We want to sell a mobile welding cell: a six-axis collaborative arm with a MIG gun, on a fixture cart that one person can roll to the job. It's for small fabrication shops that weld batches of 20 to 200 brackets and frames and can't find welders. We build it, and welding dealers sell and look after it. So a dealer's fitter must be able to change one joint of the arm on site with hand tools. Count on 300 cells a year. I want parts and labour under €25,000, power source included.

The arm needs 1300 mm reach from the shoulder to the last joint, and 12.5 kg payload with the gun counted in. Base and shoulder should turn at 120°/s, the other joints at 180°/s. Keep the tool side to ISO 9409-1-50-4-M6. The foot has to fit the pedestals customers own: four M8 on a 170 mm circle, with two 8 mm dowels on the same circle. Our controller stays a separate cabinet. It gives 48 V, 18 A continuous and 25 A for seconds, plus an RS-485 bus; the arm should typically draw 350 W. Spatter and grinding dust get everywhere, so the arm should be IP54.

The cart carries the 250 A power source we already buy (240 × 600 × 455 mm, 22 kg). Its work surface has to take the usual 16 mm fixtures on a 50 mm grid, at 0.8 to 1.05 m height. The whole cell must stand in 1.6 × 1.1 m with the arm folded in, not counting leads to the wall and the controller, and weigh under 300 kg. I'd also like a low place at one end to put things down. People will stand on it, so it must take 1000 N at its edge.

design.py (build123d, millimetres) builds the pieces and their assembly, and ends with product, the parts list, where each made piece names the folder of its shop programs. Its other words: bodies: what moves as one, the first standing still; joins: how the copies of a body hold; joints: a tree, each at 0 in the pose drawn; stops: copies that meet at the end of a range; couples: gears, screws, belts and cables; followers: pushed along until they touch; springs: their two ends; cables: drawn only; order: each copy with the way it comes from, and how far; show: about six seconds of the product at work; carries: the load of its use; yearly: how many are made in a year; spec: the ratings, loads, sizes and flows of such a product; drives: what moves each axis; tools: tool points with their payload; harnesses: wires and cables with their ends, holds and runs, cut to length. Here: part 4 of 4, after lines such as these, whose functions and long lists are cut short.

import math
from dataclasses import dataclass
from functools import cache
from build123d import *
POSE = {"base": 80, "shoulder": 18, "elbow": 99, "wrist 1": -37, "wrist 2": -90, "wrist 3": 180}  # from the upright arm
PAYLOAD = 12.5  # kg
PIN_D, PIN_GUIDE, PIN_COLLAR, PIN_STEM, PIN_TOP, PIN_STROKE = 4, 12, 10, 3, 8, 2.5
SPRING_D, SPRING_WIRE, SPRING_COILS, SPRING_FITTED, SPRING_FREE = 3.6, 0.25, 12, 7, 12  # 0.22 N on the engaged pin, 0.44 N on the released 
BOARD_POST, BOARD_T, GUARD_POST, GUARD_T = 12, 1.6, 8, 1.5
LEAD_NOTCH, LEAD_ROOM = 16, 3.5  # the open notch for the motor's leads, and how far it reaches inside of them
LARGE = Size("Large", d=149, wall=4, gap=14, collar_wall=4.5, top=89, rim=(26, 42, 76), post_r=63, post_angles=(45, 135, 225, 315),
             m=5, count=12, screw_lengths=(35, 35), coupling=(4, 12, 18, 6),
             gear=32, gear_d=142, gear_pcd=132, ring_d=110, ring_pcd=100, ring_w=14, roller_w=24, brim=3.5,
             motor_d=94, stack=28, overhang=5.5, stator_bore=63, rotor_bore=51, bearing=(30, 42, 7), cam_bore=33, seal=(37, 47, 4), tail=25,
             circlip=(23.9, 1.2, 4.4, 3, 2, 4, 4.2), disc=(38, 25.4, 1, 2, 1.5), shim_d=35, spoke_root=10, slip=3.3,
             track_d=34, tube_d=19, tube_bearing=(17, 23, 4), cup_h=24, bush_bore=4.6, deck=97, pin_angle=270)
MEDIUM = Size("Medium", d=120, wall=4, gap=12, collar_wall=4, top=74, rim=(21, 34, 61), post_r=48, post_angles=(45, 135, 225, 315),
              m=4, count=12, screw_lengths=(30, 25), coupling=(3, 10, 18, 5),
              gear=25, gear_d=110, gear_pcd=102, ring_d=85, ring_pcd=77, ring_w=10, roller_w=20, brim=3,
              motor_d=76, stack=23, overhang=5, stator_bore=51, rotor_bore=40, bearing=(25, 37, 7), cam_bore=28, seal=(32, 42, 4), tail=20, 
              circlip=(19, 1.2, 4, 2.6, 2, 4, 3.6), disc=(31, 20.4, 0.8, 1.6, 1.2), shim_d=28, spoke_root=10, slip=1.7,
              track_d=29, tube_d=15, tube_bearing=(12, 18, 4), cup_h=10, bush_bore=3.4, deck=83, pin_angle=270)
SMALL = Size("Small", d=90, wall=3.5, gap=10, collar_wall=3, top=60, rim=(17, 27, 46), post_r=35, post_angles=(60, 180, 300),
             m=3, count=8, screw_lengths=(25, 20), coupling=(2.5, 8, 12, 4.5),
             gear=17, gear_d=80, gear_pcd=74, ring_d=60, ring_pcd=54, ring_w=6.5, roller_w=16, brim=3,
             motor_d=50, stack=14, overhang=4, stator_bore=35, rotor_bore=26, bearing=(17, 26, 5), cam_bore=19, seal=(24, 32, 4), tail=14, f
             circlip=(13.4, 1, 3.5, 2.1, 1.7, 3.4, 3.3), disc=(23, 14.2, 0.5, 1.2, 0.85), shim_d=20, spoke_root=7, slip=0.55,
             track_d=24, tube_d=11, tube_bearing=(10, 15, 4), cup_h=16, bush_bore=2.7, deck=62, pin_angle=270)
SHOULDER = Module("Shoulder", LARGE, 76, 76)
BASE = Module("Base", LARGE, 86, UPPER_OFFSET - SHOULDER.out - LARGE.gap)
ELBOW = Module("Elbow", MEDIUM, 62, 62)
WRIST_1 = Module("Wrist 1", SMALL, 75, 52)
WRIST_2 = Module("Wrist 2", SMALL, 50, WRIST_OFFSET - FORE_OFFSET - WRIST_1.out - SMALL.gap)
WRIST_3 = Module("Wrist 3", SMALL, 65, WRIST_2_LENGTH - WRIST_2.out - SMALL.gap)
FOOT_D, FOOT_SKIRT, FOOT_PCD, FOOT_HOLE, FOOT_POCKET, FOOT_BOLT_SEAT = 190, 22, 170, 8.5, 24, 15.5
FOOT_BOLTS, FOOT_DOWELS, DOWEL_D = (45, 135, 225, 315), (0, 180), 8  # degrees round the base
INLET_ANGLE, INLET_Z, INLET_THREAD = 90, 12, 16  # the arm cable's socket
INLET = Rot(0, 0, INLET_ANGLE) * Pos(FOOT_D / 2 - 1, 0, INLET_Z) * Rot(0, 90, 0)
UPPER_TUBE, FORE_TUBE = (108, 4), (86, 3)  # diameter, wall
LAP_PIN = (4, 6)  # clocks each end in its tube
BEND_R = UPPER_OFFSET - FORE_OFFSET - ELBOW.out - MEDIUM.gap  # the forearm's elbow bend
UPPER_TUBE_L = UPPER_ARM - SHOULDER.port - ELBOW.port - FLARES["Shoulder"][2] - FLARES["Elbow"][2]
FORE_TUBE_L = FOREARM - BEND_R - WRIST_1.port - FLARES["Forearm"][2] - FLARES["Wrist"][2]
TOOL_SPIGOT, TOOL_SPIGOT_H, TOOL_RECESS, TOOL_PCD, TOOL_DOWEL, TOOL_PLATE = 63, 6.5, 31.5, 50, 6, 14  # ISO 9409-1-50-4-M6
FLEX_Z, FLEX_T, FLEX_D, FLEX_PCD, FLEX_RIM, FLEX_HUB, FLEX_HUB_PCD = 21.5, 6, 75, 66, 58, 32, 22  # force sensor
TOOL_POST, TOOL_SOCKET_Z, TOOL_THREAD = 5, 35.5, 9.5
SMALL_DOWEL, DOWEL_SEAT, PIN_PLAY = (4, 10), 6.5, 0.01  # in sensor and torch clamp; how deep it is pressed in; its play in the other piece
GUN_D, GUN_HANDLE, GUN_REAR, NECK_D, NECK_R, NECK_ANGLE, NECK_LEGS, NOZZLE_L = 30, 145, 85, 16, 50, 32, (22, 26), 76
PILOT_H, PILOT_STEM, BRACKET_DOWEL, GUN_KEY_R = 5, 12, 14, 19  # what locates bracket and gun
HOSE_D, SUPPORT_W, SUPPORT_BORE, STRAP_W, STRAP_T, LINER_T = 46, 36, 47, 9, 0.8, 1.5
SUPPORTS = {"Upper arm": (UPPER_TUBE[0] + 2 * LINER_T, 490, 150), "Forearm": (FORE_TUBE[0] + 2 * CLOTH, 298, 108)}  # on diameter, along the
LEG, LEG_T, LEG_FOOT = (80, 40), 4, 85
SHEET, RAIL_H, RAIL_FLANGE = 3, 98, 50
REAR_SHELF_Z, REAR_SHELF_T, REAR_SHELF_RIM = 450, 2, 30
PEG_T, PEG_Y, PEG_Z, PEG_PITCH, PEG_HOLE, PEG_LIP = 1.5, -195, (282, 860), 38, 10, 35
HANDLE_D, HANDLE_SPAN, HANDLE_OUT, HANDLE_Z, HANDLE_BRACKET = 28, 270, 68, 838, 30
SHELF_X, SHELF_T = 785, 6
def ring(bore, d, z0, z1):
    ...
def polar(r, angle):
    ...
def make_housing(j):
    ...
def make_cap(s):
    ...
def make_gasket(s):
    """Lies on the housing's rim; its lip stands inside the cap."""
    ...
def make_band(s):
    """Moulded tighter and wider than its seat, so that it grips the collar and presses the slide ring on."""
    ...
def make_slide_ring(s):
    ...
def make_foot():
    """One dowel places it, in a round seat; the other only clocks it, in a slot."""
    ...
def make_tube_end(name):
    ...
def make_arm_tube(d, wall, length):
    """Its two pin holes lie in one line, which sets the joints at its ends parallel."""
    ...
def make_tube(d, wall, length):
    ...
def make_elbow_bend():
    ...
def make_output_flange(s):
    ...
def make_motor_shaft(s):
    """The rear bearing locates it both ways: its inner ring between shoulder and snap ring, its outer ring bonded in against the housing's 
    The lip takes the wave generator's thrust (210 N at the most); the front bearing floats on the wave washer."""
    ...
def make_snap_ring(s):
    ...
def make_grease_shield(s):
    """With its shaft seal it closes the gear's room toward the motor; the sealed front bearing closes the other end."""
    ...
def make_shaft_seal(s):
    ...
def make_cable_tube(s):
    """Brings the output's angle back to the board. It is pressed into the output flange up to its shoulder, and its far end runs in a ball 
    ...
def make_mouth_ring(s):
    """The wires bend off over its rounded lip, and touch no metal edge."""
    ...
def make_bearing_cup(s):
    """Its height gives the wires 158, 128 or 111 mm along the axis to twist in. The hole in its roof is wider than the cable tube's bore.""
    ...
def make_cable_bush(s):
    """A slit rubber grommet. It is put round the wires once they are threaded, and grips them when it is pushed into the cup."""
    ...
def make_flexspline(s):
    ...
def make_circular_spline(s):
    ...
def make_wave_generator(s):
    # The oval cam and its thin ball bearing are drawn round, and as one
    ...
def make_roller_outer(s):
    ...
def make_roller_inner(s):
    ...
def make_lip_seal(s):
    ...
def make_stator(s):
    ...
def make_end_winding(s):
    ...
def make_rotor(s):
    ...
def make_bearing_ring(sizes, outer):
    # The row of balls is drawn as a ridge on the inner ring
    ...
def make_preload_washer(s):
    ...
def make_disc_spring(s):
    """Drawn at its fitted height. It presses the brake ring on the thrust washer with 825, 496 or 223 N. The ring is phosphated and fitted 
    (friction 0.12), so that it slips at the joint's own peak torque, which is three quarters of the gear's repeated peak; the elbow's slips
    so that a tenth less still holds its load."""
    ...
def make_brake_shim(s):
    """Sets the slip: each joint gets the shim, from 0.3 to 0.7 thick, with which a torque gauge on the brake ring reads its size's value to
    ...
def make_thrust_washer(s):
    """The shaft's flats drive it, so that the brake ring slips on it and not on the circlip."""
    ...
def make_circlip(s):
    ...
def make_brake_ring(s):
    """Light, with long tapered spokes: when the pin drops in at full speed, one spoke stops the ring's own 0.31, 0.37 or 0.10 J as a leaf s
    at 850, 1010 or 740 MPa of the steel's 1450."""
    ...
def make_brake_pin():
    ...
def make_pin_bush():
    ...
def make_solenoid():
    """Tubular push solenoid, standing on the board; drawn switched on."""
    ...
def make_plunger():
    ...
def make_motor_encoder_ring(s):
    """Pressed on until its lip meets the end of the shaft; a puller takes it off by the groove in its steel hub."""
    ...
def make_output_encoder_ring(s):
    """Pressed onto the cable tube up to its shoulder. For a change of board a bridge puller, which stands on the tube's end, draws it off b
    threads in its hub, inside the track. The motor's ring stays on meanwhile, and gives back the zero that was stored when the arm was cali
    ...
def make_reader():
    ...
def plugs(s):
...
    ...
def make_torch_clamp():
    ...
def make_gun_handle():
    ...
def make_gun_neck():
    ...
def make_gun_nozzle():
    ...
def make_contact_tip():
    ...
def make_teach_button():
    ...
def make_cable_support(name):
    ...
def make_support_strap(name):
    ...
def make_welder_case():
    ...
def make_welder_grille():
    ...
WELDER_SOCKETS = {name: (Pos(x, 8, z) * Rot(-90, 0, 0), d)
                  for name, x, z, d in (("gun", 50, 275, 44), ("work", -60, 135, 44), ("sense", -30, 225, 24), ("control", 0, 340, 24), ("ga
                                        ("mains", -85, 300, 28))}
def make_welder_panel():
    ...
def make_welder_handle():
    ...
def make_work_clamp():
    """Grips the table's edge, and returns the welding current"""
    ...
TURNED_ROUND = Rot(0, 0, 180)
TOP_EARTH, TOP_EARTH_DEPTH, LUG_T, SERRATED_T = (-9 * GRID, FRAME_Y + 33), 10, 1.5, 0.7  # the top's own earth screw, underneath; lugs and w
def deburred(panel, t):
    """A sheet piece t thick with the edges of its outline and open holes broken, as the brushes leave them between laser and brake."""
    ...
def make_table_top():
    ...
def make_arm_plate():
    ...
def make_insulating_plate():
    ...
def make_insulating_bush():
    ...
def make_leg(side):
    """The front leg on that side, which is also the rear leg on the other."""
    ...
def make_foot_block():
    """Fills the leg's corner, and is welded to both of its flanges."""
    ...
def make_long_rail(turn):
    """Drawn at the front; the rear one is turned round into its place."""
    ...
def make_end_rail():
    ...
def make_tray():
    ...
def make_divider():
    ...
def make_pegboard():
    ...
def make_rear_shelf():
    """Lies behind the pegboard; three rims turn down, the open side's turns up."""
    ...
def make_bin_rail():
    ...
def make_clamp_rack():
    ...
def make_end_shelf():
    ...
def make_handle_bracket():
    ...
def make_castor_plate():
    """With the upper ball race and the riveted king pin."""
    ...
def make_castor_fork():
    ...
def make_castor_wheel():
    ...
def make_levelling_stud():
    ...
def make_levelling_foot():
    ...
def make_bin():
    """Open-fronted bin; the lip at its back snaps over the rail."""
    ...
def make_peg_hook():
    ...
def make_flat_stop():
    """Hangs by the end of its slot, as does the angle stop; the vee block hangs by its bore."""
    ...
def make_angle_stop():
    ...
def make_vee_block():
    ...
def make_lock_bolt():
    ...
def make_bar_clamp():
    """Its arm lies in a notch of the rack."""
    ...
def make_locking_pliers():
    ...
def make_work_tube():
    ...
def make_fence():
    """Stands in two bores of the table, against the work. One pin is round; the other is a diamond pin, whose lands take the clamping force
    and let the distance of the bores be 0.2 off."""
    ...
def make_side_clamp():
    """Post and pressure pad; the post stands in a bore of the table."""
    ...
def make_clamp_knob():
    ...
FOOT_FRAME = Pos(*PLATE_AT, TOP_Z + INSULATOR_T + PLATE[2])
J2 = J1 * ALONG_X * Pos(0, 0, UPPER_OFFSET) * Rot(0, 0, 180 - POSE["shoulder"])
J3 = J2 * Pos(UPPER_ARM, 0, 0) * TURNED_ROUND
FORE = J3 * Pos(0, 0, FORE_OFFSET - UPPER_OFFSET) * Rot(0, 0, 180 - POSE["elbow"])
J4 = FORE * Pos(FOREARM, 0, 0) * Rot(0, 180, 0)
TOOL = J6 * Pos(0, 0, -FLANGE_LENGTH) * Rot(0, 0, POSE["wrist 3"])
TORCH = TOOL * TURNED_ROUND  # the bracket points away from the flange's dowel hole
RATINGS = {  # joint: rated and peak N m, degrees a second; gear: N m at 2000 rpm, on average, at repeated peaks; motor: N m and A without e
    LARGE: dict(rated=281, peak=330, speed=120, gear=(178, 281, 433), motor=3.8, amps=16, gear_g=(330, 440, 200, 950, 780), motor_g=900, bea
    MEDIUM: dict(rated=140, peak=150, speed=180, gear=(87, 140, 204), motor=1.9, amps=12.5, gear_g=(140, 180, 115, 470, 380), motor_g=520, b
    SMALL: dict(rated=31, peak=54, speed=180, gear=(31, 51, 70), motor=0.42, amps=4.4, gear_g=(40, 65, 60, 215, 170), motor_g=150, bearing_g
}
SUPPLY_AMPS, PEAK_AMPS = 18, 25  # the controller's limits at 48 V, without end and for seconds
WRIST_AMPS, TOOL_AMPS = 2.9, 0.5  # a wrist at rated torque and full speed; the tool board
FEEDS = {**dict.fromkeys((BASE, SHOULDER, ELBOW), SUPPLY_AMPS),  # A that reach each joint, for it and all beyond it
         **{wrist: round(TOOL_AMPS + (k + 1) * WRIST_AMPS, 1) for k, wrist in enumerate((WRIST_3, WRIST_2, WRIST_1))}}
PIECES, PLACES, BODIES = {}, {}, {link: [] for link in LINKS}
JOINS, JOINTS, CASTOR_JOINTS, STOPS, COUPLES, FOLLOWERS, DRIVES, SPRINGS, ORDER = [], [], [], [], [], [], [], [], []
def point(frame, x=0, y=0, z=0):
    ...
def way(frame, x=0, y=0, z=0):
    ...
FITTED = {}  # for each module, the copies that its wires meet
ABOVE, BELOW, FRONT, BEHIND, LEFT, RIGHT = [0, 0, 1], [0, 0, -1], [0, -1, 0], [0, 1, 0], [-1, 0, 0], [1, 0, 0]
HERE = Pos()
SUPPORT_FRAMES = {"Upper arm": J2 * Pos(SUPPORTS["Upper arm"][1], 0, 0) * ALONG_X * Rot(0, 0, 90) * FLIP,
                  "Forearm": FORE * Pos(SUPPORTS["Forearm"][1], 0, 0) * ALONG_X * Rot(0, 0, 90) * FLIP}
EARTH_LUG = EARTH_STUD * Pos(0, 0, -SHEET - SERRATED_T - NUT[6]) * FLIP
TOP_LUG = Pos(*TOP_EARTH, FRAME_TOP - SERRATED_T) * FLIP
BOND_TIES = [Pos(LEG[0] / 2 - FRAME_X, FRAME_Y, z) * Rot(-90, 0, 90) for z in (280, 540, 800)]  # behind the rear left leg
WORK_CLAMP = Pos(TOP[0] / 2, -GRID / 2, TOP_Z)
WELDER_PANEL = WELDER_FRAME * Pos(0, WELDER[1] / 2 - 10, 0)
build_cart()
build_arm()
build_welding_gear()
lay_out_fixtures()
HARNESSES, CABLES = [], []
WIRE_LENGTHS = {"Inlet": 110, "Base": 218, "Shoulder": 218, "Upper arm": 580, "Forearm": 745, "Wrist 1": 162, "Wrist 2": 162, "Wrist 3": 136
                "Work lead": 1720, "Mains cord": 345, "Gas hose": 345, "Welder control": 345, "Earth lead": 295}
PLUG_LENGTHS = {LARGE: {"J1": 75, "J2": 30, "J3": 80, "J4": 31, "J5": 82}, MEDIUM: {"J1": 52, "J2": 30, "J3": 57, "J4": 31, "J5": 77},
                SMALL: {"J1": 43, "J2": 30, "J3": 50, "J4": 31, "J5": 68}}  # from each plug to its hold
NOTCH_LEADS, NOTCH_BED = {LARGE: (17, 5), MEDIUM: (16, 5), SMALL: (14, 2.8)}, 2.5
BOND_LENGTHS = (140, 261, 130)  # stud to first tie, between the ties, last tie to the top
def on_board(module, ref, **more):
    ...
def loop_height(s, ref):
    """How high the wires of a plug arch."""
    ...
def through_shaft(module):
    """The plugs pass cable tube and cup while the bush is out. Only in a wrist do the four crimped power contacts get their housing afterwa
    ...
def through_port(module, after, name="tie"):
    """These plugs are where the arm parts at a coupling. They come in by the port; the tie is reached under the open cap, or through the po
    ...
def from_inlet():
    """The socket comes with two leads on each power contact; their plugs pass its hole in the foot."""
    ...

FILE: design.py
def at_tool():
    """The wires are drawn out of the last joint, and are plugged and tied while the tool lies open."""
    board = "Tool board-1"
    hold = {"tie": board, "at": point(TOOL, *TOOL_TIE, FLEX_Z + FLEX_T + TOOL_POST + BOARD_T + 1.5), "along": way(TOOL, y=1), "after": board}
    return dict(name="tie", ends={"tool": {"board": board, "ref": "J1", "after": board}}, hold=hold, runs=[["tool", WIRE_LENGTHS["Tool"], "tie"]], plus="+48V_IN",
                power=[f"tool.{k + 1}" for k in range(4)], bus=["tool.5", "tool.6"], way=[])


def link_wires(name, after, a, b, gauge, amps, between=(), **more):
    """48 V and the bus from one board to the next. Each pole is shared among thin fine-stranded wires, which lie loose between the holds of a joint and twist
    by themselves: 2280 degrees a metre along the axis of a large joint, 3240 in a wrist. The bus is a twisted pair from plug to plug, of 15 mm lay."""
    count, plus = len(a["power"]) // 2, ">".join(dict.fromkeys((a["plus"], b["plus"])))
    poles = [(plus, "red")] * count + [("GND", "black")] * count
    power = [[net, *pins, f"AWG{gauge} PTFE flex {colour}", amps / count] for (net, colour), *pins in zip(poles, a["power"], b["power"])]
    bus = [[net, *pins, f"AWG26 PTFE flex twisted pair {colour}", 0.1] for net, colour, *pins in zip(("BUS_A", "BUS_B"), ("white", "black"), a["bus"], b["bus"])]
    HARNESSES.append({"name": name, "after": after, "ends": a["ends"] | b["ends"], "holds": {end["name"]: end["hold"] for end in (a, b)},
                      "runs": [*a["runs"], {"via": [a["name"], WIRE_LENGTHS[name], *a["way"], *between, *b["way"][::-1], b["name"]], **more}, *b["runs"]],
                      "wires": power + bus})


def wire_arm():
    """A harness is threaded on the bench through the joint that twists it, and stays with that joint when it is changed."""
    link_wires("Base", "@base", from_inlet(), through_shaft(BASE), 20, FEEDS[BASE])
    link_wires("Shoulder", "@shoulder guard", through_port(BASE, "@shoulder"), through_shaft(SHOULDER), 20, FEEDS[SHOULDER])
    link_wires("Upper arm", "@elbow", through_port(SHOULDER, "@shoulder guard"), through_port(ELBOW, "@elbow", "elbow tie"), 20, FEEDS[ELBOW],
               [point(J2, SHOULDER.port + 50), point(J3, ELBOW.port + 10)], cover="braid")
    link_wires("Forearm", "@elbow guard", through_shaft(ELBOW), through_port(WRIST_1, "@wrist 1 guard"), 20, FEEDS[WRIST_1],
               [point(FORE, BEND_R), point(J4, WRIST_1.port, 0, -10)])
    link_wires("Wrist 1", "@wrist 1 guard", through_shaft(WRIST_1), through_port(WRIST_2, "@wrist 2"), 24, FEEDS[WRIST_2])
    link_wires("Wrist 2", "@wrist 2 guard", through_shaft(WRIST_2), through_port(WRIST_3, "@wrist 3"), 24, FEEDS[WRIST_3])
    link_wires("Wrist 3", "@wrist 3 guard", through_shaft(WRIST_3), at_tool(), 24, TOOL_AMPS)
    for module, fitted in FITTED.items():
        s, face = module.size, fitted["face"]
        (x, y), count = plugs(s)["J5"], contacts(s, "J5")
        phases = list(zip("UVW", ("yellow", "green", "blue"))) * count
        pins = {str(k + 1): point(face, s.lead_r + 1.8 * (k // 3 - (count - 1) / 2), 1.8 * (k % 3 - 1), s.winding_top) for k in range(len(phases))}
        leads = {"on": fitted["winding"], "by": "lead", "at": point(face, s.lead_r, 0, s.winding_top), "out": way(face, z=1), "pins": pins}
        length, bundle = NOTCH_LEADS[s]
        bed = point(face, s.barrel_r - 1, (LEAD_NOTCH - bundle) / 2 - 0.2, s.deck - NOTCH_BED)
        HARNESSES.append({"name": f"{module.name} motor", "after": f"@{module.name.lower()} guard",
                          "ends": {"board": on_board(module, "J5", fitted_in_place=True), "motor": leads},
                          "holds": {"notch": {"by": "glue", "on": fitted["housing"], "at": bed, "along": way(face, *polar(1, 20))}},
                          "runs": [["board", PLUG_LENGTHS[s]["J5"], point(face, x + 7, y, loop_height(s, "J5") - 1), point(face, s.board_flat + 5, y, s.board + 8),
                                    point(face, s.board_flat + 6, y - 1, s.deck + 5), "notch", length, "motor"]],
                          "wires": [[phase, f"board.{k + 1}", f"motor.{k + 1}", f"AWG{20 if s is SMALL else 18} PTFE {colour}", RATINGS[s]["amps"] / count]
                                    for k, (phase, colour) in enumerate(phases)]})


def wire_tool():
    plug, on_flexure = lambda ref: {"board": "Tool board-1", "ref": ref, "fitted_in_place": True}, FLEX_Z + FLEX_T
    HARNESSES.extend([
        {"name": "Gauges", "after": "Tool board-1",
         "ends": {"foil": {"on": "Strain gauge foil-1", "by": "lead", "at": point(TOOL, 0, -5, on_flexure + 0.3), "out": way(TOOL, z=1), "row": way(TOOL, x=1),
                           "pitch": 0.8}, "board": plug("J2")},
         "runs": [["foil", WIRE_LENGTHS["Gauges"], "board"]],
         "wires": [[net, f"foil.{k + 1}", f"board.{k + 1}", f"AWG30 PTFE {colour}", 0.01]
                   for k, (net, colour) in enumerate(zip(GAUGE_NETS, ("red", "white", "green", "yellow", "blue", "brown", "grey", "black")))]},
        {"name": "Tool socket", "after": "Tool board-1",
         "ends": {"socket": {"on": "Tool socket-1", "by": "lead", "at": point(TOOL * TOOL_SOCKET, z=-6), "out": way(TOOL, x=1), "row": way(TOOL, y=1),
                             "pitch": 0.8}, "board": plug("J3")},
         "runs": [["socket", 25, "board"]],
         "wires": [[net, f"socket.{k + 1}", f"board.{k + 1}", f"AWG30 PTFE {colour}", 0.6 if k > 3 else 0.01]
                   for k, (net, colour) in enumerate(zip(TOOL_NETS, ("white", "brown", "green", "yellow", "grey", "pink", "blue", "red")))]}])


def wire_cell():
    """The arm's cable to the controller, the cart's earth, and the ready-made leads that come with gun, button and power source."""
    gun, inlet = TORCH * GUN, FOOT_FRAME * INLET
    socket = {name: point(WELDER_PANEL * place, z=12) for name, (place, _) in WELDER_SOCKETS.items()}
    on_welder = lambda name, by: {"on": "Welder panel-1", "by": by, "at": socket[name], "out": BEHIND}
    cores = [*[("+48V", "red", SUPPLY_AMPS / 2), ("GND", "black", SUPPLY_AMPS / 2)] * 2, ("BUS_A", "white 0.25 mm2", 0.1), ("BUS_B", "brown 0.25 mm2", 0.1),
             ("PE", "green-yellow")]
    HARNESSES.append({"name": "Arm cable",
                      "ends": {"arm": {"on": "Arm socket-1", "by": "M17 8", "at": point(inlet, z=12), "out": way(inlet, z=1), "row": ABOVE},
                               "controller": {"by": "open", "at": [620, 430, 400], "out": [0, -0.6, 0.8]}},
                      "runs": [["arm", 860, [490, 20, 935], [605, 130, 926], [640, 190, 850], [630, 300, 600], "controller"]],
                      "cables": [{"kind": "5x1.5 + 2x0.25 screened robot cable", "d": 10, "from": "arm", "to": "controller",
                                  "cores": [[net, str(k + 1), str(k + 1), *core] for k, (net, *core) in enumerate(cores)]}]})
    HARNESSES.append({"name": "Work lead",
                      "ends": {"clamp": {"on": "Work clamp-1", "by": "mould", "at": point(WORK_CLAMP, 7, 12, 5), "out": [0.3, 0.9, 0.3]},
                               "welder": on_welder("work", "mould")},
                      "runs": [["clamp", WIRE_LENGTHS["Work lead"], [628, 45, 942], [632, 108, 931], [632, 150, 880], [615, 170, 500], [420, 240, 260],
                                [60, 430, 270], [-240, 470, 300], "welder"]],
                      "wires": [["WORK", "clamp.1", "welder.1", "70 mm2 silicone flex red", 250]]})
    for name, port, by, cable in (("Mains cord", "mains", "lead", {"kind": "4x2.5 rubber cable with earth", "d": 13, "amps": 16}),
                                  ("Gas hose", "gas", "fitting", {"kind": "PU hose 6x4", "d": 6}),
                                  ("Welder control", "control", "mould", {"kind": "8x0.25 screened cable", "d": 7, "amps": 0.5})):  # to the wall, the bottle and the controller
        x, y, z = socket[port]
        HARNESSES.append({"name": name, "ends": {"welder": on_welder(port, by),
                                                 "onward": {"by": "open", "at": [x + 130, y + 300, z - 20], "out": [-0.6, -0.8, 0]}},
                          "runs": [["welder", WIRE_LENGTHS[name], "onward"]], "cables": [{**cable, "from": "welder", "to": "onward"}]})
    x, y, z = point(EARTH_LUG)
    HARNESSES.append({"name": "Earth lead", "after": "Work clamp-1",  # to the building's earth
                      "ends": {"stud": {"on": "Nut M6-1", "by": "ring M6", "at": [x, y, z], "out": RIGHT, "row": BEHIND},
                               "onward": {"by": "open", "at": [x + 280, y + 50, z - 60], "out": LEFT}},
                      "runs": [["stud", WIRE_LENGTHS["Earth lead"], "onward"]], "wires": [["PE", "stud.1", "onward.1", "16 mm2 flex green-yellow"]]})
    HARNESSES.append({"name": "Table bond", "after": "Serrated washer M6-2",
                      "ends": {"stud": {"on": "Nut M6-1", "by": "ring M6", "at": point(EARTH_LUG, z=LUG_T), "out": [-0.6, 0, 0.8], "row": BEHIND},
                               "top": {"on": "Serrated washer M6-2", "by": "ring M6", "at": point(TOP_LUG), "out": LEFT, "row": BELOW}},
                      "holds": {name: {"tie": f"Tie mount-{k + 2}", "at": point(place, z=7), "along": ABOVE}
                                for k, (name, place) in enumerate(zip(("low", "middle", "high"), BOND_TIES))},
                      "runs": [["stud", BOND_LENGTHS[0], "low", BOND_LENGTHS[1], "middle", BOND_LENGTHS[1], "high", BOND_LENGTHS[2], "top"]],
                      "wires": [["PE", "stud.1", "top.1", "16 mm2 flex green-yellow"]]})
    on = lambda body, *points: [[body, list(p)] for p in points]
    lead = lambda d, finish, *through: CABLES.append({"d": d, "finish": finish, "through": list(through)})
    upper, fore = [[name.lower(), point(frame, x=SUPPORTS[name][2]), way(frame, z=1)] for name, frame in SUPPORT_FRAMES.items()]
    gun_socket, sense_socket = [["cart", socket[name], FRONT] for name in ("gun", "sense")]
    to_forearm = [["tool", point(gun, z=GUN_REAR), ABOVE], *on("tool", (-456, 134, 1413)), *on("wrist 2 link", (-404, 104, 1474), (-333, 58, 1523)),
                  *on("forearm", (-184, 6, 1568), (-92, -40, 1598)), fore]
    to_base = [*on("forearm", (70, -70, 1712), (189, -66, 1758)), *on("upper arm", (305, -76, 1784), (430, -50, 1738)), upper,
               *on("upper arm", (548, -43, 1520), (595, -49, 1386)), *on("shoulder link", (635, -70, 1230))]
    to_welder = [*on("cart", (650, -140, 1040), (640, -195, 888), (622, -170, 600), (570, -70, 370), (400, 100, 300), (110, 470, 350), (-130, 500, 425)),
                 gun_socket]
    # The gun's hose slides in its supports, and its sleeve and two leads are strapped to it. They are drawn along their way, without a cut length
    lead(HOSE_D, "black fabric", *to_forearm, *to_base, *to_welder)  # the gun's hose in its sleeve: wire liner, gas and welding current
    lead(HOSE_D - 4, "black fabric", to_forearm[0], *on("tool", (-458, 132, 1415)), *on("wrist 2 link", (-404, 96, 1480), (-340, 46, 1538)),
         *on("forearm", (-255, 32, 1547), (-184, -4, 1586), (-105, -42, 1582)), fore)
    lead(HOSE_D - 4, "black fabric", upper, *on("upper arm", (545, -58, 1535), (596, -62, 1400)), [*to_base[-1], [0.15, -0.25, -0.95]])
    lead(4, "black rubber", ["tool", point(TORCH * BUTTON, -56, 0, -18), way(TORCH * BUTTON, x=-1)],
         *on("tool", (-440, 112, 1240), (-446, 108, 1275), (-442, 124, 1362), (-423, 120, 1409)),
         *on("wrist 2 link", (-388, 92, 1443), (-352, 66, 1476), (-300, 50, 1516)),
         *on("forearm", (-176, 30, 1566), (-90, -14, 1614), (-30, -68, 1700), (-2, -76, 1727), (30, -72, 1735), (189, -41, 1760)),
         *on("upper arm", (305, -51, 1786), (434, -24, 1740), (505, 8, 1627), (595, -24, 1386)), *on("shoulder link", (650, -48, 1230)),
         *on("cart", (682, -150, 1045), (680, -218, 970), (680, -250, 897), (665, -170, 620), (640, 150, 430), (630, 420, 380)))  # the teach button's lead, on to the controller
    lead(5, "black rubber", ["shoulder link", [644, -90, 1150], [0, 0.8, -0.6]],
         *on("cart", (660, 61, 1045), (660, 165, 986), (660, 198, 933), (660, 204, 880), (630, 230, 500), (430, 260, 300), (60, 450, 310), (-240, 440, 370)),
         sense_socket)  # touch sensing


wire_arm()
wire_tool()
wire_cell()


def copies(name, piece):
    return [place * piece for place in PLACES[name]]


if __name__ == "__main__":
    assembly = Compound(children=[
        *copies("Tray", deburred(make_tray(), SHEET)),  # Tray
        *copies("Divider", deburred(make_divider(), SHEET)),  # Divider
        *copies("Front rail", deburred(make_long_rail(HERE), SHEET)),  # Front rail
        *copies("Rear rail", deburred(make_long_rail(TURNED_ROUND), SHEET)),  # Rear rail
        *copies("Left leg", deburred(make_leg(-1), LEG_T)),  # Left leg
        *copies("Right leg", deburred(make_leg(1), LEG_T)),  # Right leg
        *copies("Foot block", make_foot_block()),  # Foot block
        *copies("Levelling foot", make_levelling_foot()),  # Levelling foot
        *copies("Levelling stud", make_levelling_stud()),  # Levelling stud
        *copies("End rail", deburred(make_end_rail(), SHEET)),  # End rail
        *copies("Pegboard", deburred(make_pegboard(), PEG_T)),  # Pegboard
        *copies("Bin rail", deburred(make_bin_rail(), SHEET)),  # Bin rail
        *copies("Clamp rack", deburred(make_clamp_rack(), SHEET)),  # Clamp rack
        *copies("End shelf", deburred(make_end_shelf(), SHELF_T)),  # End shelf
        *copies("Rear shelf", deburred(make_rear_shelf(), REAR_SHELF_T)),  # Rear shelf
        *copies("Castor plate", make_castor_plate()),  # Castor plate
        *copies("Castor fork", make_castor_fork()),  # Castor fork
        *copies("Castor wheel", make_castor_wheel()),  # Castor wheel
        *copies("Handle bracket", make_handle_bracket()),  # Handle bracket
        *copies("Handle", make_tube(HANDLE_D, 1.5, HANDLE_SPAN + 40)),  # Handle
        *copies("Table top", make_table_top()),  # Table top
        *copies("Arm plate", make_arm_plate()),  # Arm plate
        *copies("Insulating plate", make_insulating_plate()),  # Insulating plate
        *copies("Insulating bush", make_insulating_bush()),  # Insulating bush
        *copies("Foot", make_foot()),  # Foot
        *copies("Arm socket", make_socket(INLET_THREAD, 19, 12)),  # Arm socket
        *copies("Base housing", make_housing(BASE)),  # Base housing
        *copies("Shoulder housing", make_housing(SHOULDER)),  # Shoulder housing
        *copies("Elbow housing", make_housing(ELBOW)),  # Elbow housing
        *copies("Wrist 1 housing", make_housing(WRIST_1)),  # Wrist 1 housing
        *copies("Wrist 2 housing", make_housing(WRIST_2)),  # Wrist 2 housing
        *copies("Wrist 3 housing", make_housing(WRIST_3)),  # Wrist 3 housing
        *copies("Elbow bend", make_elbow_bend()),  # Elbow bend
        *copies("Upper tube", make_arm_tube(*UPPER_TUBE, UPPER_TUBE_L)),  # Upper tube
        *copies("Forearm tube", make_arm_tube(*FORE_TUBE, FORE_TUBE_L)),  # Forearm tube
        *copies("Shoulder tube end", make_tube_end("Shoulder")),  # Shoulder tube end
        *copies("Elbow tube end", make_tube_end("Elbow")),  # Elbow tube end
        *copies("Forearm tube end", make_tube_end("Forearm")),  # Forearm tube end
        *copies("Wrist tube end", make_tube_end("Wrist")),  # Wrist tube end
        *copies("Large cap", make_cap(LARGE)),  # Large cap
        *copies("Large gasket", make_gasket(LARGE)),  # Large gasket
        *copies("Large band", make_band(LARGE)),  # Large band
        *copies("Large slide ring", make_slide_ring(LARGE)),  # Large slide ring
        *copies("Large output flange", make_output_flange(LARGE)),  # Large output flange
        *copies("Large motor shaft", make_motor_shaft(LARGE)),  # Large motor shaft

        *copies("Large stator", make_stator(LARGE)),  # Large stator
        *copies("Large end winding", make_end_winding(LARGE)),  # Large end winding
        *copies("Large rotor", make_rotor(LARGE)),  # Large rotor
        *copies("Large flexspline", make_flexspline(LARGE)),  # Large flexspline
        *copies("Large circular spline", make_circular_spline(LARGE)),  # Large circular spline
        *copies("Large wave generator", make_wave_generator(LARGE)),  # Large wave generator
        *copies("Large lip seal", make_lip_seal(LARGE)),  # Large lip seal
        *copies("Large brake ring", make_brake_ring(LARGE)),  # Large brake ring
        *copies("Large circlip", make_circlip(LARGE)),  # Large circlip
        *copies("Large drive board", make_drive_board(LARGE)),  # Large drive board
        *copies("Large guard", make_guard(LARGE)),  # Large guard
        *copies("Large cable bush", make_cable_bush(LARGE)),  # Large cable bush
        *copies("Large preload washer", make_preload_washer(LARGE)),  # Large preload washer
        *copies("Large disc spring", make_disc_spring(LARGE)),  # Large disc spring
        *copies("Large cable tube", make_cable_tube(LARGE)),  # Large cable tube
        *copies("Large motor encoder ring", make_motor_encoder_ring(LARGE)),  # Large motor encoder ring
        *copies("Large output encoder ring", make_output_encoder_ring(LARGE)),  # Large output encoder ring
        *copies("Large roller bearing outer ring", make_roller_outer(LARGE)),  # Large roller bearing outer ring
        *copies("Large roller bearing inner ring", make_roller_inner(LARGE)),  # Large roller bearing inner ring
        *copies("Large bearing inner ring", make_bearing_ring(LARGE.bearing, outer=False)),  # Large bearing inner ring
        *copies("Large bearing outer ring", make_bearing_ring(LARGE.bearing, outer=True)),  # Large bearing outer ring
        *copies("Large tube bearing inner ring", make_bearing_ring(LARGE.tube_bearing, outer=False)),  # Large tube bearing inner ring
        *copies("Large tube bearing outer ring", make_bearing_ring(LARGE.tube_bearing, outer=True)),  # Large tube bearing outer ring
        *copies("Large bearing cup", make_bearing_cup(LARGE)),  # Large bearing cup
        *copies("Large snap ring", make_snap_ring(LARGE)),  # Large snap ring
        *copies("Large grease shield", make_grease_shield(LARGE)),  # Large grease shield
        *copies("Large shaft seal", make_shaft_seal(LARGE)),  # Large shaft seal
        *copies("Large thrust washer", make_thrust_washer(LARGE)),  # Large thrust washer
        *copies("Large brake shim", make_brake_shim(LARGE)),  # Large brake shim
        *copies("Large mouth ring", make_mouth_ring(LARGE)),  # Large mouth ring
        *copies("Medium cap", make_cap(MEDIUM)),  # Medium cap
        *copies("Medium gasket", make_gasket(MEDIUM)),  # Medium gasket
        *copies("Medium band", make_band(MEDIUM)),  # Medium band
        *copies("Medium slide ring", make_slide_ring(MEDIUM)),  # Medium slide ring
        *copies("Medium output flange", make_output_flange(MEDIUM)),  # Medium output flange
        *copies("Medium motor shaft", make_motor_shaft(MEDIUM)),  # Medium motor shaft
        *copies("Medium stator", make_stator(MEDIUM)),  # Medium stator
        *copies("Medium end winding", make_end_winding(MEDIUM)),  # Medium end winding
        *copies("Medium rotor", make_rotor(MEDIUM)),  # Medium rotor
        *copies("Medium flexspline", make_flexspline(MEDIUM)),  # Medium flexspline
        *copies("Medium circular spline", make_circular_spline(MEDIUM)),  # Medium circular spline
        *copies("Medium wave generator", make_wave_generator(MEDIUM)),  # Medium wave generator
        *copies("Medium lip seal", make_lip_seal(MEDIUM)),  # Medium lip seal
        *copies("Medium brake ring", make_brake_ring(MEDIUM)),  # Medium brake ring
        *copies("Medium circlip", make_circlip(MEDIUM)),  # Medium circlip
        *copies("Medium drive board", make_drive_board(MEDIUM)),  # Medium drive board
        *copies("Medium guard", make_guard(MEDIUM)),  # Medium guard
        *copies("Medium cable bush", make_cable_bush(MEDIUM)),  # Medium cable bush
        *copies("Medium preload washer", make_preload_washer(MEDIUM)),  # Medium preload washer
        *copies("Medium disc spring", make_disc_spring(MEDIUM)),  # Medium disc spring
        *copies("Medium cable tube", make_cable_tube(MEDIUM)),  # Medium cable tube
        *copies("Medium motor encoder ring", make_motor_encoder_ring(MEDIUM)),  # Medium motor encoder ring
        *copies("Medium output encoder ring", make_output_encoder_ring(MEDIUM)),  # Medium output encoder ring
        *copies("Medium roller bearing outer ring", make_roller_outer(MEDIUM)),  # Medium roller bearing outer ring
        *copies("Medium roller bearing inner ring", make_roller_inner(MEDIUM)),  # Medium roller bearing inner ring
        *copies("Medium bearing inner ring", make_bearing_ring(MEDIUM.bearing, outer=False)),  # Medium bearing inner ring
        *copies("Medium bearing outer ring", make_bearing_ring(MEDIUM.bearing, outer=True)),  # Medium bearing outer ring
        *copies("Medium tube bearing inner ring", make_bearing_ring(MEDIUM.tube_bearing, outer=False)),  # Medium tube bearing inner ring
        *copies("Medium tube bearing outer ring", make_bearing_ring(MEDIUM.tube_bearing, outer=True)),  # Medium tube bearing outer ring
        *copies("Medium bearing cup", make_bearing_cup(MEDIUM)),  # Medium bearing cup
        *copies("Medium snap ring", make_snap_ring(MEDIUM)),  # Medium snap ring
        *copies("Medium grease shield", make_grease_shield(MEDIUM)),  # Medium grease shield
        *copies("Medium shaft seal", make_shaft_seal(MEDIUM)),  # Medium shaft seal
        *copies("Medium thrust washer", make_thrust_washer(MEDIUM)),  # Medium thrust washer
        *copies("Medium brake shim", make_brake_shim(MEDIUM)),  # Medium brake shim
        *copies("Medium mouth ring", make_mouth_ring(MEDIUM)),  # Medium mouth ring
        *copies("Small cap", make_cap(SMALL)),  # Small cap
        *copies("Small gasket", make_gasket(SMALL)),  # Small gasket
        *copies("Small band", make_band(SMALL)),  # Small band
        *copies("Small slide ring", make_slide_ring(SMALL)),  # Small slide ring
        *copies("Small output flange", make_output_flange(SMALL)),  # Small output flange
        *copies("Small motor shaft", make_motor_shaft(SMALL)),  # Small motor shaft
        *copies("Small stator", make_stator(SMALL)),  # Small stator
        *copies("Small end winding", make_end_winding(SMALL)),  # Small end winding
        *copies("Small rotor", make_rotor(SMALL)),  # Small rotor
        *copies("Small flexspline", make_flexspline(SMALL)),  # Small flexspline
        *copies("Small circular spline", make_circular_spline(SMALL)),  # Small circular spline
        *copies("Small wave generator", make_wave_generator(SMALL)),  # Small wave generator
        *copies("Small lip seal", make_lip_seal(SMALL)),  # Small lip seal
        *copies("Small brake ring", make_brake_ring(SMALL)),  # Small brake ring
        *copies("Small circlip", make_circlip(SMALL)),  # Small circlip
        *copies("Small drive board", make_drive_board(SMALL)),  # Small drive board
        *copies("Small guard", make_guard(SMALL)),  # Small guard
        *copies("Small cable bush", make_cable_bush(SMALL)),  # Small cable bush
        *copies("Small preload washer", make_preload_washer(SMALL)),  # Small preload washer
        *copies("Small disc spring", make_disc_spring(SMALL)),  # Small disc spring
        *copies("Small cable tube", make_cable_tube(SMALL)),  # Small cable tube
        *copies("Small motor encoder ring", make_motor_encoder_ring(SMALL)),  # Small motor encoder ring
        *copies("Small output encoder ring", make_output_encoder_ring(SMALL)),  # Small output encoder ring
        *copies("Small roller bearing outer ring", make_roller_outer(SMALL)),  # Small roller bearing outer ring
        *copies("Small roller bearing inner ring", make_roller_inner(SMALL)),  # Small roller bearing inner ring
        *copies("Small bearing inner ring", make_bearing_ring(SMALL.bearing, outer=False)),  # Small bearing inner ring
        *copies("Small bearing outer ring", make_bearing_ring(SMALL.bearing, outer=True)),  # Small bearing outer ring
        *copies("Small tube bearing inner ring", make_bearing_ring(SMALL.tube_bearing, outer=False)),  # Small tube bearing inner ring
        *copies("Small tube bearing outer ring", make_bearing_ring(SMALL.tube_bearing, outer=True)),  # Small tube bearing outer ring
        *copies("Small bearing cup", make_bearing_cup(SMALL)),  # Small bearing cup
        *copies("Small snap ring", make_snap_ring(SMALL)),  # Small snap ring
        *copies("Small grease shield", make_grease_shield(SMALL)),  # Small grease shield
        *copies("Small shaft seal", make_shaft_seal(SMALL)),  # Small shaft seal
        *copies("Small thrust washer", make_thrust_washer(SMALL)),  # Small thrust washer
        *copies("Small brake shim", make_brake_shim(SMALL)),  # Small brake shim
        *copies("Small mouth ring", make_mouth_ring(SMALL)),  # Small mouth ring
        *copies("Brake pin", make_brake_pin()),  # Brake pin
        *copies("Brake pin bush", make_pin_bush()),  # Brake pin bush
        *copies("Brake spring", make_tube(SPRING_D, SPRING_WIRE, SPRING_FITTED)),  # Brake spring
        *copies("Brake solenoid", make_solenoid()),  # Brake solenoid
        *copies("Solenoid plunger", make_plunger()),  # Solenoid plunger
        *copies("Encoder reader", make_reader()),  # Encoder reader
        *copies("Tool flange", make_tool_flange()),  # Tool flange
        *copies("Sensor housing", make_sensor_housing()),  # Sensor housing
        *copies("Tool board", make_tool_board()),  # Tool board
        *copies("Sensor flexure", make_flexure()),  # Sensor flexure
        *copies("Strain gauge foil", make_gauge_foil()),  # Strain gauge foil
        *copies("Sensor seal", make_o_ring(*TOOL_SEAL)),  # Sensor seal
        *copies("Tool socket", make_socket(8, 10, 6)),  # Tool socket
        *copies("Elbow jacket left", make_hood_half("Elbow", 1)),  # Elbow jacket left
        *copies("Elbow jacket right", make_hood_half("Elbow", -1)),  # Elbow jacket right
        *copies("Forearm jacket left", make_hood_half("Forearm", 1)),  # Forearm jacket left
        *copies("Forearm jacket right", make_hood_half("Forearm", -1)),  # Forearm jacket right
        *copies("Wrist 2 jacket left", make_hood_half("Wrist 2", 1)),  # Wrist 2 jacket left
        *copies("Wrist 2 jacket right", make_hood_half("Wrist 2", -1)),  # Wrist 2 jacket right
        *copies("Wrist 3 jacket left", make_hood_half("Wrist 3", 1)),  # Wrist 3 jacket left
        *copies("Wrist 3 jacket right", make_hood_half("Wrist 3", -1)),  # Wrist 3 jacket right
        *copies("Elbow closure", make_closure("Elbow")),  # Elbow closure
        *copies("Forearm closure", make_closure("Forearm")),  # Forearm closure
        *copies("Wrist 1 closure", make_closure("Wrist 1")),  # Wrist 1 closure
        *copies("Wrist 2 closure", make_closure("Wrist 2")),  # Wrist 2 closure
        *copies("Wrist 3 closure", make_closure("Wrist 3")),  # Wrist 3 closure
        *copies("Elbow cuff", make_cuff("Elbow")),  # Elbow cuff
        *copies("Forearm cuff", make_cuff("Forearm")),  # Forearm cuff
        *copies("Wrist 1 cuff", make_cuff("Wrist 1")),  # Wrist 1 cuff
        *copies("Wrist 3 cuff", make_cuff("Wrist 3")),  # Wrist 3 cuff
        *copies("Support liner", ring(UPPER_TUBE[0], SUPPORTS["Upper arm"][0], -SUPPORT_W / 2, SUPPORT_W / 2)),  # Support liner
        *copies("Upper arm cable support", make_cable_support("Upper arm")),  # Upper arm cable support
        *copies("Upper arm support strap", make_support_strap("Upper arm")),  # Upper arm support strap
        *copies("Forearm cable support", make_cable_support("Forearm")),  # Forearm cable support
        *copies("Forearm support strap", make_support_strap("Forearm")),  # Forearm support strap
        *copies("Torch bracket", make_torch_bracket()),  # Torch bracket
        *copies("Bracket pilot", make_bracket_pilot()),  # Bracket pilot
        *copies("Torch clamp", make_torch_clamp()),  # Torch clamp
        *copies("Gun handle", make_gun_handle()),  # Gun handle
        *copies("Gun neck", make_gun_neck()),  # Gun neck
        *copies("Gun nozzle", make_gun_nozzle()),  # Gun nozzle
        *copies("Contact tip", make_contact_tip()),  # Contact tip
        *copies("Teach button", make_teach_button()),  # Teach button
        *copies("Welder case", make_welder_case()),  # Welder case
        *copies("Welder grille", make_welder_grille()),  # Welder grille
        *copies("Welder panel", make_welder_panel()),  # Welder panel
        *copies("Welder handle", make_welder_handle()),  # Welder handle
        *copies("Work clamp", make_work_clamp()),  # Work clamp
        *copies("Bin", make_bin()),  # Bin
        *copies("Lock bolt", make_lock_bolt()),  # Lock bolt
        *copies("Peg hook", make_peg_hook()),  # Peg hook
        *copies("Flat stop", make_flat_stop()),  # Flat stop
        *copies("Angle stop", make_angle_stop()),  # Angle stop
        *copies("Vee block", make_vee_block()),  # Vee block
        *copies("Bar clamp", make_bar_clamp()),  # Bar clamp
        *copies("Locking pliers", make_locking_pliers()),  # Locking pliers
        *copies("Fence", make_fence()),  # Fence
        *copies("Work tube", make_work_tube()),  # Work tube
        *copies("Side clamp", make_side_clamp()),  # Side clamp
        *copies("Clamp knob", make_clamp_knob()),  # Clamp knob
        *copies("Button screw M3x5", make_screw("ISO7380", 3, 5)),  # Button screw M3x5
        *copies("Button screw M3x6", make_screw("ISO7380", 3, 6)),  # Button screw M3x6
        *copies("Button screw M4x12", make_screw("ISO7380", 4, 12)),  # Button screw M4x12
        *copies("Button screw M4x16", make_screw("ISO7380", 4, 16)),  # Button screw M4x16
        *copies("Button screw M5x14", make_screw("ISO7380", 5, 14)),  # Button screw M5x14
        *copies("Button screw M6x8", make_screw("ISO7380", 6, 8)),  # Button screw M6x8
        *copies("Button screw M6x10", make_screw("ISO7380", 6, 10)),  # Button screw M6x10
        *copies("Button screw M6x16", make_screw("ISO7380", 6, 16)),  # Button screw M6x16
        *copies("Button screw M6x20", make_screw("ISO7380", 6, 20)),  # Button screw M6x20
        *copies("Button screw M6x25", make_screw("ISO7380", 6, 25)),  # Button screw M6x25
        *copies("Button screw M8x16", make_screw("ISO7380", 8, 16)),  # Button screw M8x16
        *copies("Button screw M8x20", make_screw("ISO7380", 8, 20)),  # Button screw M8x20
        *copies("Cap screw M3x20", make_screw("ISO4762", 3, 20)),  # Cap screw M3x20
        *copies("Cap screw M3x25", make_screw("ISO4762", 3, 25)),  # Cap screw M3x25
        *copies("Cap screw M4x25", make_screw("ISO4762", 4, 25)),  # Cap screw M4x25
        *copies("Cap screw M4x30", make_screw("ISO4762", 4, 30)),  # Cap screw M4x30
        *copies("Cap screw M5x16", make_screw("ISO4762", 5, 16)),  # Cap screw M5x16
        *copies("Cap screw M5x20", make_screw("ISO4762", 5, 20)),  # Cap screw M5x20
        *copies("Cap screw M5x35", make_screw("ISO4762", 5, 35)),  # Cap screw M5x35
        *copies("Cap screw M6x16", make_screw("ISO4762", 6, 16)),  # Cap screw M6x16
        *copies("Cap screw M8x25", make_screw("ISO4762", 8, 25)),  # Cap screw M8x25
        *copies("Cap screw M16x65", make_screw("ISO4762", 16, 65)),  # Cap screw M16x65
        *copies("Countersunk screw M2.5x8", make_screw("ISO10642", 2.5, 8)),  # Countersunk screw M2.5x8
        *copies("Countersunk screw M3x10", make_screw("ISO10642", 3, 10)),  # Countersunk screw M3x10
        *copies("Countersunk screw M4x12", make_screw("ISO10642", 4, 12)),  # Countersunk screw M4x12
        *copies("Countersunk screw M8x30", make_screw("ISO10642", 8, 30)),  # Countersunk screw M8x30
        *copies("Dowel 4x6", make_dowel(*LAP_PIN)),  # Dowel 4x6
        *copies("Dowel 4x10", make_dowel(*SMALL_DOWEL)),  # Dowel 4x10
        *copies("Dowel 6x14", make_dowel(TOOL_DOWEL, BRACKET_DOWEL)),  # Dowel 6x14
        *copies("Dowel 8x18", make_dowel(DOWEL_D, 18)),  # Dowel 8x18
        *copies("Lock nut M6", make_nut(6, locking=True)),  # Lock nut M6
        *copies("Lock nut M8", make_nut(8, locking=True)),  # Lock nut M8
        *copies("Nut M6", make_nut(6)),  # Nut M6
        *copies("Nut M12", make_nut(12)),  # Nut M12
        *copies("Nut M16", make_nut(16)),  # Nut M16
        *copies("Post M3x5", make_post(5)),  # Post M3x5
        *copies("Post M3x8", make_post(8)),  # Post M3x8
        *copies("Post M3x12", make_post(12)),  # Post M3x12
        *copies("Post M3x15", make_post(15)),  # Post M3x15
        *copies("Post M3x20", make_post(20)),  # Post M3x20
        *copies("Post M3x30", make_post(30)),  # Post M3x30
        *copies("Post M3x35", make_post(35)),  # Post M3x35
        *copies("Post M3x40", make_post(40)),  # Post M3x40
        *copies("Post M3x45", make_post(45)),  # Post M3x45
        *copies("Serrated washer M6", make_serrated_washer()),  # Serrated washer M6
        *copies("Tie mount", make_tie_mount()),  # Tie mount
        *copies("Washer M16", ring(17, 30, 0, 3)),  # Washer M16
    ])


def move_to(angles, seconds, **more):
    return {"move": dict(zip(POSE, angles)), "seconds": seconds, **more}


def brakes(stroke):
    return {"move": {f"{axis} plunger": stroke for axis in POSE}, "seconds": 0.2}


SHOW = [
    move_to((11.2, 10.3, -10.7, -10.3, 11.9, 18.7), 0.8),  # over the start of the seam
    move_to((11.2, 5.4, -15.5, -20, 11.9, 18.7), 0.4),  # down to the work
    move_to((5.3, 3.5, -13.4, -20.7, 9.9, 24.3), 0.8, steady=True),  # weld
    move_to((-0.3, 1.3, -10.5, -20.9, 7.9, 29.7), 0.8, steady=True),
    move_to((-0.3, 6.8, -4.7, -9.6, 7.9, 29.7), 0.4),  # lift off
    move_to((-35, 32, -5, 35, -20, -60), 1.3),  # swing clear, so that the work can be changed
    move_to((0, 0, 0, 0, 0, 0), 1.3),
    brakes(PIN_STROKE), brakes(0),
]

product = {
    "name": "Cobot welding cell",
    "yearly": 300,
    "pieces": PIECES,
    "bodies": BODIES,
    "joins": JOINS,
    "joints": JOINTS + CASTOR_JOINTS,
    "stops": STOPS,
    "couples": COUPLES,
    "followers": FOLLOWERS,
    "springs": SPRINGS,
    "drives": DRIVES,
    "tools": [{"on": "Tool flange-1", "at": point(TOOL), "payload_kg": PAYLOAD}],
    "carries": [{"on": ["End shelf-1"], "newtons": 1000}],
    "harnesses": HARNESSES,
    # Supply: the controller, a cabinet of its own that is left out, gives 48 V (18 A, 25 A for seconds), earth and the RS-485 bus at the arm socket ("Arm cable"),
    #   and burns what the motors feed back in its braking resistor. The harnesses "Base" to "Wrist 3" lead 48 V and bus from board to board.
    #   Fuses stand where the wires get thinner: 10 A on the elbow's board, 7 A on each wrist's, and 1 A on the tool board.
    # Stop button: the controller ends the arc ("Welder control"), brakes the arm with its motors, and within 0.5 s cuts the 48 V (stop category 1).
    #   Under 42 V either processor of a board switches its safe 12 V off: the bridges open and the pins drop in. Under 37 V the converter stops, whatever they do.
    # Each drive board: 48 V to three half bridges (16, 12.5 or 4.4 A, by the "motor" harness); 12 V 1 A, through the monitor's switch, for the gate drivers and
    #   the brake solenoid, which is soldered in; 3.3 V 0.3 A for both processors, current sensing, and the three encoder readers, which are on the board.
    # Tool board ("Wrist 3" harness): 24 V 0.6 A to the tool socket ("Tool socket"), 3.3 V to the force sensor ("Gauges").
    # Power source: 400 V 16 A with earth ("Mains cord"); the cart has an earth of its own ("Earth lead"), and "Table bond" takes it to the top.
    # Welding current, 250 A: power source, gun hose, contact tip, work, table, "Work lead"; the gun's plastic handle keeps it from the arm.
    # Gas, 10 to 16 l/min: "Gas hose", the power source's valve, gun hose, neck, diffuser holes, nozzle.
    # The ranges are the bare arm's. Table and gun hose allow only a part of them, to which the controller is set
    # The gun hose keeps bends of three diameters from -40 to 35 degrees of wrist 1, and slides up to 90 mm through the forearm's ring for that.
    "cables": CABLES,
    "order": ORDER,
    "show": SHOW,
    "spec": {"grams": 245000,  # the arm's 33.5 kg, with an estimate for cart, power source, torch and fixtures
             "volts": 48, "watts": 350, "mates": [["Tool flange-1", f"PCD {TOOL_PCD}"], ["Foot-1", f"PCD {FOOT_PCD}"]],
             "flows": [{"of": "argon", "bar": 0.1, "in": point(TORCH * GUN, z=GUN_REAR - 3), "out": point(TORCH * GUN * NOZZLE, 5.5, 0, 3 - NOZZLE_L)}]},
}
